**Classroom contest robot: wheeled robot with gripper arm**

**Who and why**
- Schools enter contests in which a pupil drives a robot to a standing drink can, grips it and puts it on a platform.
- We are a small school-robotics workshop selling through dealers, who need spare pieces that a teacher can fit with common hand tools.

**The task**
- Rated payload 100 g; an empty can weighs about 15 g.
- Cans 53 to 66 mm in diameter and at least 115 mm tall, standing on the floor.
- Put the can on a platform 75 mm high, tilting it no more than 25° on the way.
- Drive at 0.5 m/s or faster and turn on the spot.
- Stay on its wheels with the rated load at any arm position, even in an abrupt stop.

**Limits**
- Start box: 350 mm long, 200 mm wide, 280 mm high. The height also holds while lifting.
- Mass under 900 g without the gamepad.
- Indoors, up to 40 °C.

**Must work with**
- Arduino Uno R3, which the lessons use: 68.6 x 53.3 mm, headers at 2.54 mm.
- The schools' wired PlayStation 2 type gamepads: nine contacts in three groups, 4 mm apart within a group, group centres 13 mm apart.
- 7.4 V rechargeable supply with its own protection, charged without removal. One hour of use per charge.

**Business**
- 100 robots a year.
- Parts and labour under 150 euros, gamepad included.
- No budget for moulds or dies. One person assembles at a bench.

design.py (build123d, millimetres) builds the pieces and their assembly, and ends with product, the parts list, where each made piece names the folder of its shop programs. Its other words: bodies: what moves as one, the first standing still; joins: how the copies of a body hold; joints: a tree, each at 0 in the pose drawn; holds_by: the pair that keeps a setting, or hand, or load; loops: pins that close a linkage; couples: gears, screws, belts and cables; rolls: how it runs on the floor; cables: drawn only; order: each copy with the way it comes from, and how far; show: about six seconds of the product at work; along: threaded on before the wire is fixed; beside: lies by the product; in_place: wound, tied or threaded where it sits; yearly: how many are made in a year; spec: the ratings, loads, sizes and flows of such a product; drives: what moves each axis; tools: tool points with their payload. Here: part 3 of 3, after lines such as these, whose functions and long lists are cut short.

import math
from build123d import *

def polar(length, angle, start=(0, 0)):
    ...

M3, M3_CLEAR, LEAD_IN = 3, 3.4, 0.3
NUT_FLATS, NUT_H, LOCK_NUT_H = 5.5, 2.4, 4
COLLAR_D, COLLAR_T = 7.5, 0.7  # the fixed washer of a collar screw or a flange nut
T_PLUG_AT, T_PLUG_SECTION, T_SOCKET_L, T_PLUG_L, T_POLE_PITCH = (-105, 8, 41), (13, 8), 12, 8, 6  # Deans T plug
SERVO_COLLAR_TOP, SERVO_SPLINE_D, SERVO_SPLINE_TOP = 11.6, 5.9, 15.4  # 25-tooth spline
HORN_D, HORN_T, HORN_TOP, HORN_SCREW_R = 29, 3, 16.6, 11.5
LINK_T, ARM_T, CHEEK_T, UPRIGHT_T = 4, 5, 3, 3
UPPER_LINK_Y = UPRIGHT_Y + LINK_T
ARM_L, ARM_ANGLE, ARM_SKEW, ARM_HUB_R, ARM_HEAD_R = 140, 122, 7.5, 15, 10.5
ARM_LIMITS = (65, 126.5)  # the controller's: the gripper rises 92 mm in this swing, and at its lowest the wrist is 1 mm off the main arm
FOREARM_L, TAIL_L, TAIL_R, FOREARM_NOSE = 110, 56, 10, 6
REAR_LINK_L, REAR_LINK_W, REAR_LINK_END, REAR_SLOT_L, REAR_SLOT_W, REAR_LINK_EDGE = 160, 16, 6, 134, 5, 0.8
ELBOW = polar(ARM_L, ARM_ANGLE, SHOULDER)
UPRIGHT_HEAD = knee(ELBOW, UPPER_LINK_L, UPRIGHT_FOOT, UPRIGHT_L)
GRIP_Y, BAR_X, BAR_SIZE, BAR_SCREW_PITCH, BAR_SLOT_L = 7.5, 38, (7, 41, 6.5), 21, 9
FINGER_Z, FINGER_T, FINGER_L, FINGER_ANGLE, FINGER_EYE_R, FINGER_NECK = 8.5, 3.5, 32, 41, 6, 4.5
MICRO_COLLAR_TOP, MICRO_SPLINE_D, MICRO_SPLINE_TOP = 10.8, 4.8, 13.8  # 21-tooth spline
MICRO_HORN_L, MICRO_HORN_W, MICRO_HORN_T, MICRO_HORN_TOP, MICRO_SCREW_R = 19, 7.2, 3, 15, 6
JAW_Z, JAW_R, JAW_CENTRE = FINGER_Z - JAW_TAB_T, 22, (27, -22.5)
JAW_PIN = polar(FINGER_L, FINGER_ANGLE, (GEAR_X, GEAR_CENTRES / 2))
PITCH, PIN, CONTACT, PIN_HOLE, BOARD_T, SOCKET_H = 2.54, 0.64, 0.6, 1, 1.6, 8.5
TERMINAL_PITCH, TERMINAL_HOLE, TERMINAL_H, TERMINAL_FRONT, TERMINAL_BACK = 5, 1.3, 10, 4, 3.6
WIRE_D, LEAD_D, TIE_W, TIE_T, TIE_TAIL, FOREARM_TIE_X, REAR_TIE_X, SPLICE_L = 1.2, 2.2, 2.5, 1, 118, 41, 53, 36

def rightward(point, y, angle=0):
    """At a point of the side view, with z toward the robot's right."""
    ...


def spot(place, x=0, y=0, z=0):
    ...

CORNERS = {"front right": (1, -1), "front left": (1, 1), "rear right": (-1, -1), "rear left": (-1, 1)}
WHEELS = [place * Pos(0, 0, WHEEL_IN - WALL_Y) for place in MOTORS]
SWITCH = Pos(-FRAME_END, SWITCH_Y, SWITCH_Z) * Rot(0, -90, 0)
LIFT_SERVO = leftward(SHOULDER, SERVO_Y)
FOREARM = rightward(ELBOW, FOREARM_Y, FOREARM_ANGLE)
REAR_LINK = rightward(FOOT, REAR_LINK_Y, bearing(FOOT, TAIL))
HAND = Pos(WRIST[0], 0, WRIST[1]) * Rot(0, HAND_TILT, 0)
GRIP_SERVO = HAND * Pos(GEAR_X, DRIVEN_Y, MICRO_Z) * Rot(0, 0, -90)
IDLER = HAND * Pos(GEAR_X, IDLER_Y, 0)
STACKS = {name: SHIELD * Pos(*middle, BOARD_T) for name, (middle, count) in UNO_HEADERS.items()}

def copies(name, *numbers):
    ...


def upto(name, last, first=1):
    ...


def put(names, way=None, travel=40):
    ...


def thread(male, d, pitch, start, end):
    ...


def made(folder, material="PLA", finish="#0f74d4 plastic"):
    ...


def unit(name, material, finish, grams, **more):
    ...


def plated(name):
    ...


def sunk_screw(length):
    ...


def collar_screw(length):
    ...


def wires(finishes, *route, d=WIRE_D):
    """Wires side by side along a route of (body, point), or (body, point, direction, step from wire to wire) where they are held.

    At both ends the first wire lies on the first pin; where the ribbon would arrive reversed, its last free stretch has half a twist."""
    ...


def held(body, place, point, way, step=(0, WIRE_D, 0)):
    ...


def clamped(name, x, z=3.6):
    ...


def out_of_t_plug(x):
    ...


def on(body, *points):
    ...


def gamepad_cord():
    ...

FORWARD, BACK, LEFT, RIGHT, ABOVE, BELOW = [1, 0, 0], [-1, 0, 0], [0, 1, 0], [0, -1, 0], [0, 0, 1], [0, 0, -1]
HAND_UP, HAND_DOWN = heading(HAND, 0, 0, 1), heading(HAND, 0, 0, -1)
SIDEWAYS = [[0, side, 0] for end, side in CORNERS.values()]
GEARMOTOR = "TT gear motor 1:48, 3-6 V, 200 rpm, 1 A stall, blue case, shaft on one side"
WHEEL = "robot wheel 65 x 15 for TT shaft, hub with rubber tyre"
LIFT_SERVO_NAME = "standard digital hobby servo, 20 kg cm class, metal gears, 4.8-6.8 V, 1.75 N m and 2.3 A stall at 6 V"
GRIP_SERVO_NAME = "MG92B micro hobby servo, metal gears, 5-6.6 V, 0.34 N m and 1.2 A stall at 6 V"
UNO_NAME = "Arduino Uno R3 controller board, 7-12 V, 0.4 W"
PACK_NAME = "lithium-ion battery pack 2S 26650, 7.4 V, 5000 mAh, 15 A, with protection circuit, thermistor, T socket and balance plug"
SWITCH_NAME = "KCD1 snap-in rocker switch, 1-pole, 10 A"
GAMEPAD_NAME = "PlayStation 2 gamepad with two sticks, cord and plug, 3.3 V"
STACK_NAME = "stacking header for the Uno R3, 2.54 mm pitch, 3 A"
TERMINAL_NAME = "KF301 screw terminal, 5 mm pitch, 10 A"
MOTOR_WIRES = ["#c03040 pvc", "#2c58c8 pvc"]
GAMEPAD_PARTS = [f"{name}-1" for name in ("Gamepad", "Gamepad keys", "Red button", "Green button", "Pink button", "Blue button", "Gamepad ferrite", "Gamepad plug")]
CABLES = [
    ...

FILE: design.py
    *wires(["black pvc"], *out_of_t_plug(-T_POLE_PITCH / 2), *on("chassis", (-108, 25, 49), (-109, 16, 61), (-110, -8, 67), (-103, -19, 73)), *clamped("battery", TERMINAL_PITCH / 2, 3.1), d=LEAD_D),
    *wires(MOTOR_WIRES[1:], held("chassis", STACKS["power"], (1.5 * PITCH, 0, SOCKET_H - 5), (0, 0, 1)), held("chassis", STACKS["power"], (1.5 * PITCH, 0, SOCKET_H + 6), (0, 0, 1)),
           *on("chassis", (-45, 1, 112), (-75, -15, 110), (-99, -21, 92), (-99, -20, 80)), *clamped("battery", TERMINAL_PITCH / 2, 4.7), d=1),
    *gamepad_cord(),
]

product = {
    "name": "Wheeled robot with gripper arm",
    "yearly": 100,
    "pieces": {
        "Frame": made("frame"),
        "Deck": made("deck"),
        "Shoulder base": made("shoulder_base"),
        "Main arm": made("main_arm"),
        "Forearm": made("forearm"),
        "Rear link": made("rear_link", finish="#e4e01c plastic"),
        "Upper link": made("upper_link"),
        "Wrist upright": made("wrist_upright"),
        "Wrist bracket": made("wrist_bracket"),
        "Clamp bar": made("clamp_bar"),
        "Gripper housing": made("gripper_housing"),
        "Driven finger": made("driven_finger"),
        "Idler finger": made("idler_finger"),
        "Left jaw": made("left_jaw"),
        "Right jaw": made("right_jaw"),
        "Skid": made("skid"),
        "Foam pad": made("foam_pad", "foam", "white foam"),
        "Rubber facing": made("rubber_facing", "rubber NR", "black rubber"),
        "Battery cushion": made("battery_cushion", "foam", "white foam"),
        "Pivot bush": made("pivot_bush", "brass C360", "brass"),
        "Idler bush": made("idler_bush", "brass C360", "brass"),
        "Motor shield": made("motor_shield", "FR4", "#14181f plastic"),
        "Socket board": made("socket_board", "FR4", "#b8282c plastic"),
        "Gearbox": unit(GEARMOTOR, "abs", "#58a8d0 plastic", 12),
        "Motor": unit(GEARMOTOR, "zinc steel", "zinc steel", 17),
        "Motor shaft": unit(GEARMOTOR, "nylon", "white plastic", 0.8),
        "Motor capacitor": unit("ceramic capacitor 100 nF 50 V", "ceramic", "#3a3430 plastic", 0.1),
        "Hub": unit(WHEEL, "pp", "#eeeeea plastic", 11),
        "Tyre": unit(WHEEL, "rubber", "black rubber", 12),
        "Hub cap": unit(WHEEL, "pp", "#eeeeea plastic", 0.04),
        "Lift servo": unit(LIFT_SERVO_NAME, "pa6, glass-filled", "black plastic", 58.6),
        "Lift servo case screws": unit(LIFT_SERVO_NAME, "steel", "zinc steel", 0.15),
        "Lift servo output": unit(LIFT_SERVO_NAME, "brass", "brass", 1.2, threads=[thread(False, M3, 0.5, (0, 0, SERVO_SPLINE_TOP), (0, 0, SERVO_SPLINE_TOP - 6))]),
        "Round horn": unit("servo horn, round 29 mm, four holes tapped M3, 25 teeth", "aluminium", "black paint", 5.3,
                           threads=[thread(False, M3, 0.5, (x, y, HORN_TOP), (x, y, HORN_TOP - HORN_T)) for x, y in [polar(HORN_SCREW_R, 90 * k) for k in range(4)]]),
        "Grip servo": unit(GRIP_SERVO_NAME, "pa6, glass-filled", "black plastic", 13.1),
        "Grip servo output": unit(GRIP_SERVO_NAME, "brass", "brass", 0.7, threads=[thread(False, 2, 0.4, (0, 0, MICRO_SPLINE_TOP), (0, 0, MICRO_SPLINE_TOP - 6))]),
        "Grip horn": unit("servo horn, two arms tapped M3, 21 teeth", "aluminium", "black paint", 0.8, threads=[thread(False, M3, 0.5, (0, y, MICRO_HORN_TOP), (0, y, MICRO_HORN_TOP - MICRO_HORN_T)) for y in (MICRO_SCREW_R, -MICRO_SCREW_R)]),
        "Controller": unit(UNO_NAME, "FR4", "#1c1e22 plastic", 21),
        "Controller USB socket": unit(UNO_NAME, "steel", "nickel", 4),
        **{f"Stacking socket {n}": unit(STACK_NAME, "pbt", "black plastic", round(0.06 * n, 2)) for n in (6, 8, 10)},
        "Stacking pin": unit(STACK_NAME, "brass", "tin", 0.04),
        "Servo header": unit("male header, 3 pins at 2.54 mm, 3 A", "brass", "black plastic", 0.2),
        "Jumper header": unit("male header, 6 pins at 2.54 mm, 3 A", "brass", "black plastic", 0.4),
        "Servo plug": unit("servo lead plug, 3 crimp contacts, 2.54 mm pitch, 3 A", "nylon", "black plastic", 0.5),
        "Jumper plug": unit("jumper lead plug, 6 crimp contacts, 2.54 mm pitch, 3 A", "nylon", "black plastic", 1),
        "Battery terminal": unit(TERMINAL_NAME, "pa66", "#3c78d0 plastic", 0.5),
        "Motor terminal": unit(TERMINAL_NAME, "pa66", "#3c78d0 plastic", 1),
        "Terminal clamp": unit(TERMINAL_NAME, "brass", "tin", 0.6),
        "Gamepad socket": unit("PlayStation 2 gamepad socket, 9 pins, upright", "pbt", "black plastic", 6),
        "Gamepad": unit(GAMEPAD_NAME, "polycarbonate", "clear", 125),

        "Gamepad keys": unit(GAMEPAD_NAME, "abs", "#a8d028 plastic", 12),
        **{f"{colour} button": unit(GAMEPAD_NAME, "abs", f"{shade} plastic", 0.3) for colour, shade in (("Red", "#e04828"), ("Green", "#5c9c28"), ("Pink", "#c82890"), ("Blue", "#3058d0"))},
        "Gamepad ferrite": unit(GAMEPAD_NAME, "ferrite", "white plastic", 14),
        "Gamepad plug": unit(GAMEPAD_NAME, "abs", "white plastic", 12),
        "Battery pack": unit(PACK_NAME, "steel", "white plastic", 195),
        "Battery socket": unit(PACK_NAME, "pa66", "#a82828 plastic", 2.2),
        "Balance plug": unit(PACK_NAME, "pa66", "white plastic", 0.4),
        "Battery plug": unit("Deans T plug, 2 poles, 25 A", "pa66", "#a82828 plastic", 2),
        "Battery strap": unit("hook-and-loop strap 12 x 300", "nylon webbing", "black fabric", 2, flexible=True),
        "Main switch": unit(SWITCH_NAME, "pa66", "black plastic", 3),
        "Main switch rocker": unit(SWITCH_NAME, "pa66", "black plastic", 1),
        "Lead joint": unit("servo extension plug and socket, wrapped in tape", "pvc", "black rubber", 1.5),
        "Extension sleeve": unit("heat-shrink sleeve 4.8 x 16", "polyolefin", "black rubber", 0.15),
        "Jumper sleeve": unit("heat-shrink sleeve 6.4 x 16", "polyolefin", "black rubber", 0.2),
        "Forearm tie": unit("cable tie 2.5 x 160, nylon, 80 N", "pa66", "black plastic", 0.4, flexible=True),
        "Rear link tie": unit("cable tie 2.5 x 100, nylon, 80 N", "pa66", "black plastic", 0.15, flexible=True),
        "Right deck tie": unit("cable tie 2.5 x 100, nylon, 80 N", "pa66", "black plastic", 0.15, flexible=True),
        "Left deck tie": unit("cable tie 2.5 x 100, nylon, 80 N", "pa66", "white plastic", 0.15, flexible=True),
        "Motor screw": plated("ISO7045 M3x25"),
        "Front deck screw": plated("ISO4762 M3x40"),
        "Rear deck screw": plated("ISO4762 M3x50"),
        "Servo screw": collar_screw(16),
        "Elbow screw": collar_screw(25),
        "Horn screw": plated("ISO7045 M3x6"),
        "Controller screw": plated("ISO7045 M3x6"),
        "Socket board screw": plated("ISO7045 M3x8"),
        **{f"Screw M3x{length}": plated(f"ISO7045 M3x{length}") for length in (12, 16)},
        "Grip horn screw": plated("ISO7045 M2x5"),
        "Finger screw": plated("ISO7380 M3x8"),
        "Base screw": sunk_screw(12),
        "Gripper screw": sunk_screw(20),
        "Tapping screw": plated("TAPPING 2.2x9.5"),
        "Wheel screw": plated("TAPPING 2.2x9.5"),
        "Nut": plated("ISO4032 M3"),
        "Lock nut": plated("ISO10511 M3"),
        "Flange nut": unit("DIN 6926 flange lock nut M3, nylon insert", "steel", "zinc steel", 0.6, threads=[thread(False, M3, 0.5, (0, 0, 0), (0, 0, COLLAR_T + LOCK_NUT_H))]),
        "Insert": {"bought": "INSERT M3x4"},
        "Socket board spacer": unit("round spacer M3 x 3, bore 3.2, outside 6, nylon", "nylon", "white plastic", 0.07),
    },
    "bodies": {
        "chassis": ["Frame-1"],
        **{f"{corner} wheel": [f"{name}-{n}" for name in ("Motor shaft", "Hub", "Tyre", "Wheel screw", "Hub cap")] for n, corner in enumerate(CORNERS, 1)},
        "main arm": ["Main arm-1", "Lift servo output-1", "Round horn-1", *upto("Horn screw", 3), "Elbow screw-1", *copies("Pivot bush", 3, 4), "Flange nut-3"],
        "forearm": ["Forearm-1", "Screw M3x16-2", "Pivot bush-2", "Flange nut-2", "Forearm tie-1", "Lead joint-1", "Extension sleeve-1"],
        "rear link": ["Rear link-1", "Rear link tie-1"],
        "upper link": ["Upper link-1"],
        "hand": ["Wrist bracket-1", "Wrist upright-1", "Clamp bar-1", "Gripper housing-1", "Grip servo-1", *upto("Tapping screw", 2), "Screw M3x16-3", *upto("Screw M3x12", 2),
                 "Idler bush-1", *upto("Lock nut", 20, 15), *upto("Gripper screw", 3)],
        "right finger": ["Driven finger-1", "Grip servo output-1", "Grip horn-1", "Grip horn screw-1", *upto("Finger screw", 2), "Right jaw-1", "Foam pad-2", "Rubber facing-2", "Screw M3x12-4", "Nut-6"],
        "left finger": ["Idler finger-1", "Left jaw-1", "Foam pad-1", "Rubber facing-1", "Screw M3x12-3", "Nut-5"],
        "rocker": ["Main switch rocker-1"],
    },
    "joins": [
        *[[insert, "Deck-1", "press"] for insert in upto("Insert", 5)],  # knurled and melted in
        *[[f"Motor capacitor-{n}", f"Motor-{n}", "solder"] for n in range(1, 5)],
        *[[f"Foam pad-{n}", other, "glue"] for n, jaw in ((1, "Left jaw-1"), (2, "Right jaw-1")) for other in (jaw, f"Rubber facing-{n}")],
        ["Main switch-1", "Frame-1", "snap"],
        ["Battery cushion-1", "Deck-1", "glue"], ["Battery strap-1", "Frame-1", "tie"], ["Battery strap-1", "Battery pack-1", "tie"], ["Battery plug-1", "Battery socket-1", "press"],
        *[[pin, other, join] for pin in upto("Stacking pin", 32) for other, join in (("Motor shield-1", "solder"), ("Controller-1", "press"))],  # the sockets' spring contacts grip the pins
        *[[part, "Motor shield-1", "solder"] for part in (*upto("Servo header", 2), "Jumper header-1", *upto("Terminal clamp", 6))],
        *[[part, "Socket board-1", "solder"] for part in ("Jumper header-2", "Gamepad socket-1")],
        *[[f"{kind} plug-{n}", f"{kind} header-{n}", "press"] for kind in ("Servo", "Jumper") for n in (1, 2)],  # spring contacts too: the plugs pull off by hand
        ["Forearm tie-1", "Forearm-1", "tie"], ["Rear link tie-1", "Rear link-1", "tie"], *[[tie, "Deck-1", "tie"] for tie in ("Right deck tie-1", "Left deck tie-1")],
    ],
    "joints": [
        *[{"name": f"{corner} wheel", "type": "hinge", "on": "chassis", "moves": f"{corner} wheel", "at": spot(place), "axis": LEFT} for corner, place in zip(CORNERS, WHEELS)],
        {"name": "shoulder", "type": "hinge", "on": "chassis", "moves": "main arm", "at": spot(LIFT_SERVO, z=SERVO_COLLAR_TOP), "axis": LEFT, "range": [ARM_ANGLE - ARM_LIMITS[1], ARM_ANGLE - ARM_LIMITS[0]]},
        {"name": "elbow", "type": "hinge", "on": "main arm", "moves": "forearm", "at": spot(FOREARM, z=LINK_T / 2), "axis": LEFT},
        {"name": "rear link foot", "type": "hinge", "on": "chassis", "moves": "rear link", "at": spot(REAR_LINK, z=LINK_T / 2), "axis": LEFT},
        # Forearm, upper link and hand make a triangle: its two front pins don't turn in use and are drawn tight, so it swings as one on both elbow bushes
        {"name": "wrist", "type": "hinge", "on": "forearm", "moves": "hand", "at": spot(FOREARM, FOREARM_L, 0, LINK_T / 2), "axis": LEFT, "holds_by": ["Forearm-1", "Wrist bracket-1"]},
        {"name": "upper link eye", "type": "hinge", "on": "main arm", "moves": "upper link", "at": spot(rightward(ELBOW, UPPER_LINK_Y - LINK_T / 2)), "axis": LEFT},
        {"name": "grip", "type": "hinge", "on": "hand", "moves": "right finger", "at": spot(GRIP_SERVO, z=MICRO_COLLAR_TOP), "axis": HAND_DOWN, "range": [-17, 43]},
        {"name": "idler finger", "type": "hinge", "on": "hand", "moves": "left finger", "at": spot(IDLER, z=FINGER_Z), "axis": HAND_UP},
        {"name": "main switch", "type": "hinge", "on": "chassis", "moves": "rocker", "at": spot(SWITCH, z=1), "axis": LEFT, "range": [-20, 0], "holds_by": ["Main switch-1", "Main switch rocker-1"]},
    ],
    "loops": [
        {"between": ["rear link", "forearm"], "at": spot(REAR_LINK, REAR_LINK_L, 0, LINK_T / 2), "axis": LEFT},
        {"between": ["upper link", "hand"], "at": spot(rightward(UPRIGHT_HEAD, UPPER_LINK_Y - LINK_T / 2)), "axis": LEFT},
    ],
    "couples": [{"follows": "idler finger", "drive": "grip", "ratio": 1, "between": ["Idler finger-1", "Driven finger-1"]}],
    "rolls": {"along": FORWARD, "wheels": [[f"{corner} wheel", f"Tyre-{n}"] for n, corner in enumerate(CORNERS, 1)]},
    "drives": [
        *[{"joint": f"{corner} wheel", "by": [f"Gearbox-{n}", f"Motor shaft-{n}"], "rated": 0.02, "peak": 0.08, "speed": 1200, "brake": False} for n, corner in enumerate(CORNERS, 1)],
        {"joint": "shoulder", "by": ["Lift servo-1", "Lift servo output-1"], "rated": 0.58, "peak": 1.75, "speed": 330, "brake": False},
        {"joint": "grip", "by": ["Grip servo-1", "Grip servo output-1"], "rated": 0.11, "peak": 0.34, "speed": 750, "brake": False},
    ],
    # With 100 g the centre of mass lies 41 mm behind the front axle at pick-up, 24 when carrying and 9 at full reach: the rear wheels lift at 7, 3.4 and 1.3 m/s2.
    #   The controller ramps the wheels' pulses up and down, at 2 m/s2 and beyond 32 degrees of shoulder at 1 m/s2, so a released stick is no dead stop; when the power is cut, the skids catch the robot
    # That load asks 0.5 N m of the shoulder at pick-up; the jaws press with 1.1 N each at their rated torque, and hold 1.3 N at a friction of 0.6.
    "tools": [{"on": "Gripper housing-1", "at": spot(HAND, JAW_PIN[0] + JAW_CENTRE[0], GRIP_Y, FINGER_Z), "payload_kg": 0.1}],
    # Rails: 7.4 V, 10 A from the protected battery pack, through its T plug and the main switch (10 A, the only stop) to the battery terminal and the shield's 10 A fuse;
    #   all six drives stalled at once take 8.5 A from a full pack. The pack is charged through its T socket and balance plug, where it lies.
    #   6 V, 5 A from the shield's TPS54560 for both servos, sagging to 5.5 V on a spent pack; 5 V, 0.2 A from the Uno for the socket board; 3.3 V, 0.1 A from that board for the pad.
    # Each side's wheels have a bridge of four MOSFETs and a gate driver, which bears both motors' stall, and a 1.1 A resettable fuse, which opens if they stay jammed.
    # Right motors (1 A stall each, pulsed to 6 V): bridge A, pins D10 and D11; red and blue pairs along the right edge to the motor terminal.
    # Left motors (likewise): bridge B, pins D4 and D5; red and blue pairs along the left edge and across the deck to the motor terminal.
    # Lift servo (2.3 A stall, with its own driver and potentiometer): pin D12; its lead runs along the right edge to the rear servo header.
    # Grip servo (1.2 A stall, likewise): pin A4; its lead is tied to the forearm, and its extension to the rear link, and ends on the front servo header, purple on pin 1.
    # Gamepad: its plug goes into the socket, which six jumpers join to pins D6 to D9, 5 V and ground. The blue jumper ties the Uno's ground to the battery's minus. No drive has a brake or an outside encoder.
    "cables": CABLES,
    "beside": GAMEPAD_PARTS,
    "order": [
        put(["Frame-1"]),
        *[step for n, way in enumerate(SIDEWAYS, 1) for step in (put([f"{name}-{n}" for name in ("Gearbox", "Motor", "Motor shaft")], way), put([f"Motor capacitor-{n}"], ABOVE))],
        put(upto("Motor screw", 4), RIGHT), put(upto("Motor screw", 8, 5), LEFT),
        {"put": upto("Lock nut", 4), "path": [[0, 10, 0], [0, 0, 40]]}, {"put": upto("Lock nut", 8, 5), "path": [[0, -10, 0], [0, 0, 40]]},
        put(["Main switch-1", "Main switch rocker-1"], BACK),
        put(upto("Skid", 2), BELOW), put(upto("Screw M3x16", 7, 4), BELOW), put(upto("Lock nut", 24, 21), ABOVE),
        {"group": "deck", "steps": [
            put(["Deck-1"]), put(upto("Insert", 5), ABOVE), put(["Battery cushion-1"], BELOW),
            put(["Shoulder base-1"], ABOVE), put(upto("Base screw", 2), ABOVE), put(copies("Lock nut", 9, 10), BELOW),
            put(["Lift servo-1", "Lift servo case screws-1", "Lift servo output-1"], LEFT, 60),
            put(upto("Servo screw", 4), LEFT),
            *[{"put": copies("Lock nut", n, n + 1), "path": [[0, -7, 0], [0, 0, 40]]} for n in (11, 13)],
            put(["Round horn-1"], LEFT), put(["Horn screw-1"], LEFT), put(["Main arm-1"], LEFT), put(copies("Horn screw", 2, 3), LEFT)]},
        put(["@deck"], ABOVE, 60),
        put([*upto("Front deck screw", 2), *upto("Rear deck screw", 2)], BELOW, 60), put(upto("Nut", 4), ABOVE),
        {"group": "elbow pin", "steps": [put(["Elbow screw-1"]), put(["Upper link-1"], RIGHT), put(["Pivot bush-4"], RIGHT)]},
        put(["@elbow pin"], LEFT), put(["Pivot bush-3"], RIGHT),
        {"group": "forearm and wrist", "steps": [
            put(["Wrist bracket-1"]), put(["Wrist upright-1"], LEFT), put(["Screw M3x12-2"], RIGHT), put(["Lock nut-17"], LEFT),
            put(["Screw M3x16-3"], LEFT), put(["Forearm-1"], RIGHT), put(["Lock nut-15"], RIGHT)]},
        put(["@forearm and wrist"], RIGHT, 60), put(["Flange nut-3"], RIGHT), put(["Screw M3x12-1"], LEFT), put(["Lock nut-16"], RIGHT),
        put(upto("Screw M3x16", 2), LEFT), put(upto("Pivot bush", 2), RIGHT), put(["Rear link-1"], RIGHT), put(upto("Flange nut", 2), RIGHT),
        {"group": "gripper", "steps": [
            put(["Gripper housing-1"]), put(["Grip servo-1", "Grip servo output-1"], HAND_DOWN), put(upto("Tapping screw", 2), HAND_DOWN),
            put(["Grip horn-1"], HAND_UP), put(["Grip horn screw-1"], HAND_UP), put(["Driven finger-1"], HAND_UP), put(upto("Finger screw", 2), HAND_UP),
            put(["Idler bush-1"], HAND_UP), put(["Idler finger-1"], HAND_UP), put(["Gripper screw-3"], HAND_UP), put(["Lock nut-20"], HAND_DOWN),
            put(["Left jaw-1", "Right jaw-1"], HAND_DOWN), put(copies("Screw M3x12", 3, 4), HAND_DOWN), put(copies("Nut", 5, 6), HAND_UP),
            put(upto("Foam pad", 2), HAND_UP), put(upto("Rubber facing", 2), HAND_UP)]},
        put(["@gripper"], HAND_UP, 60),
        put(["Clamp bar-1"], HAND_UP), put(upto("Gripper screw", 2), HAND_UP), put(copies("Lock nut", 18, 19), HAND_DOWN, 14),
        put(upto("Socket board spacer", 2), ABOVE),
        put(["Controller-1", "Controller USB socket-1"], ABOVE), put(upto("Controller screw", 3), ABOVE),
        {"group": "shield", "steps": [
            put(["Motor shield-1"]),
            *[put([f"Stacking socket {name}", *upto("Stacking pin", last, first)], ABOVE) for name, first, last in (("8-1", 1, 8), ("6-1", 9, 14), ("8-2", 15, 22), ("10-1", 23, 32))],
            put([*upto("Servo header", 2), "Jumper header-1"], ABOVE),
            put(["Battery terminal-1", *upto("Terminal clamp", 2)], ABOVE), put(["Motor terminal-1", *upto("Terminal clamp", 6, 3)], ABOVE)]},
        put(["@shield"], ABOVE, 30),
        {"put": ["Right deck tie-1", "Left deck tie-1"], "in_place": "tied"},
        {"group": "adapter", "steps": [put(["Socket board-1"]), put(["Gamepad socket-1", "Jumper header-2"], ABOVE)]},
        put(["@adapter"], ABOVE), put(upto("Socket board screw", 2), ABOVE),
        put([*upto("Servo plug", 2), *upto("Jumper plug", 2)], ABOVE, 20),
        put(["Lead joint-1", "Extension sleeve-1"], RIGHT), put(["Jumper sleeve-1"], ABOVE), {"put": ["Forearm tie-1", "Rear link tie-1"], "in_place": "tied"},
        *[step for n, way in enumerate(SIDEWAYS, 1) for step in (put([f"Hub-{n}", f"Tyre-{n}"], way), put([f"Wheel screw-{n}"], way), put([f"Hub cap-{n}"], way))],
        put(["Battery pack-1", "Battery socket-1", "Balance plug-1"], BACK, 90), {"put": ["Battery strap-1"], "in_place": "tied"}, put(["Battery plug-1"], LEFT, 15),
        put(GAMEPAD_PARTS, ABOVE),
    ],
    "show": [
        {"move": {"shoulder": -4.5, "grip": 35}, "seconds": 0.7},
        {"move": {"roll": 150}, "seconds": 1},
        {"move": {"grip": 0}, "seconds": 0.6},
        {"move": {"shoulder": 26}, "seconds": 1.1},
        {"move": {"roll": 0}, "seconds": 1},
        {"move": {"shoulder": -4.5}, "seconds": 1},
        {"move": {"grip": 25}, "seconds": 0.4},
        {"move": {"shoulder": 0, "grip": 0}, "seconds": 0.4},
    ],
    "spec": {"grams": 780, "volts": 7.4},
}
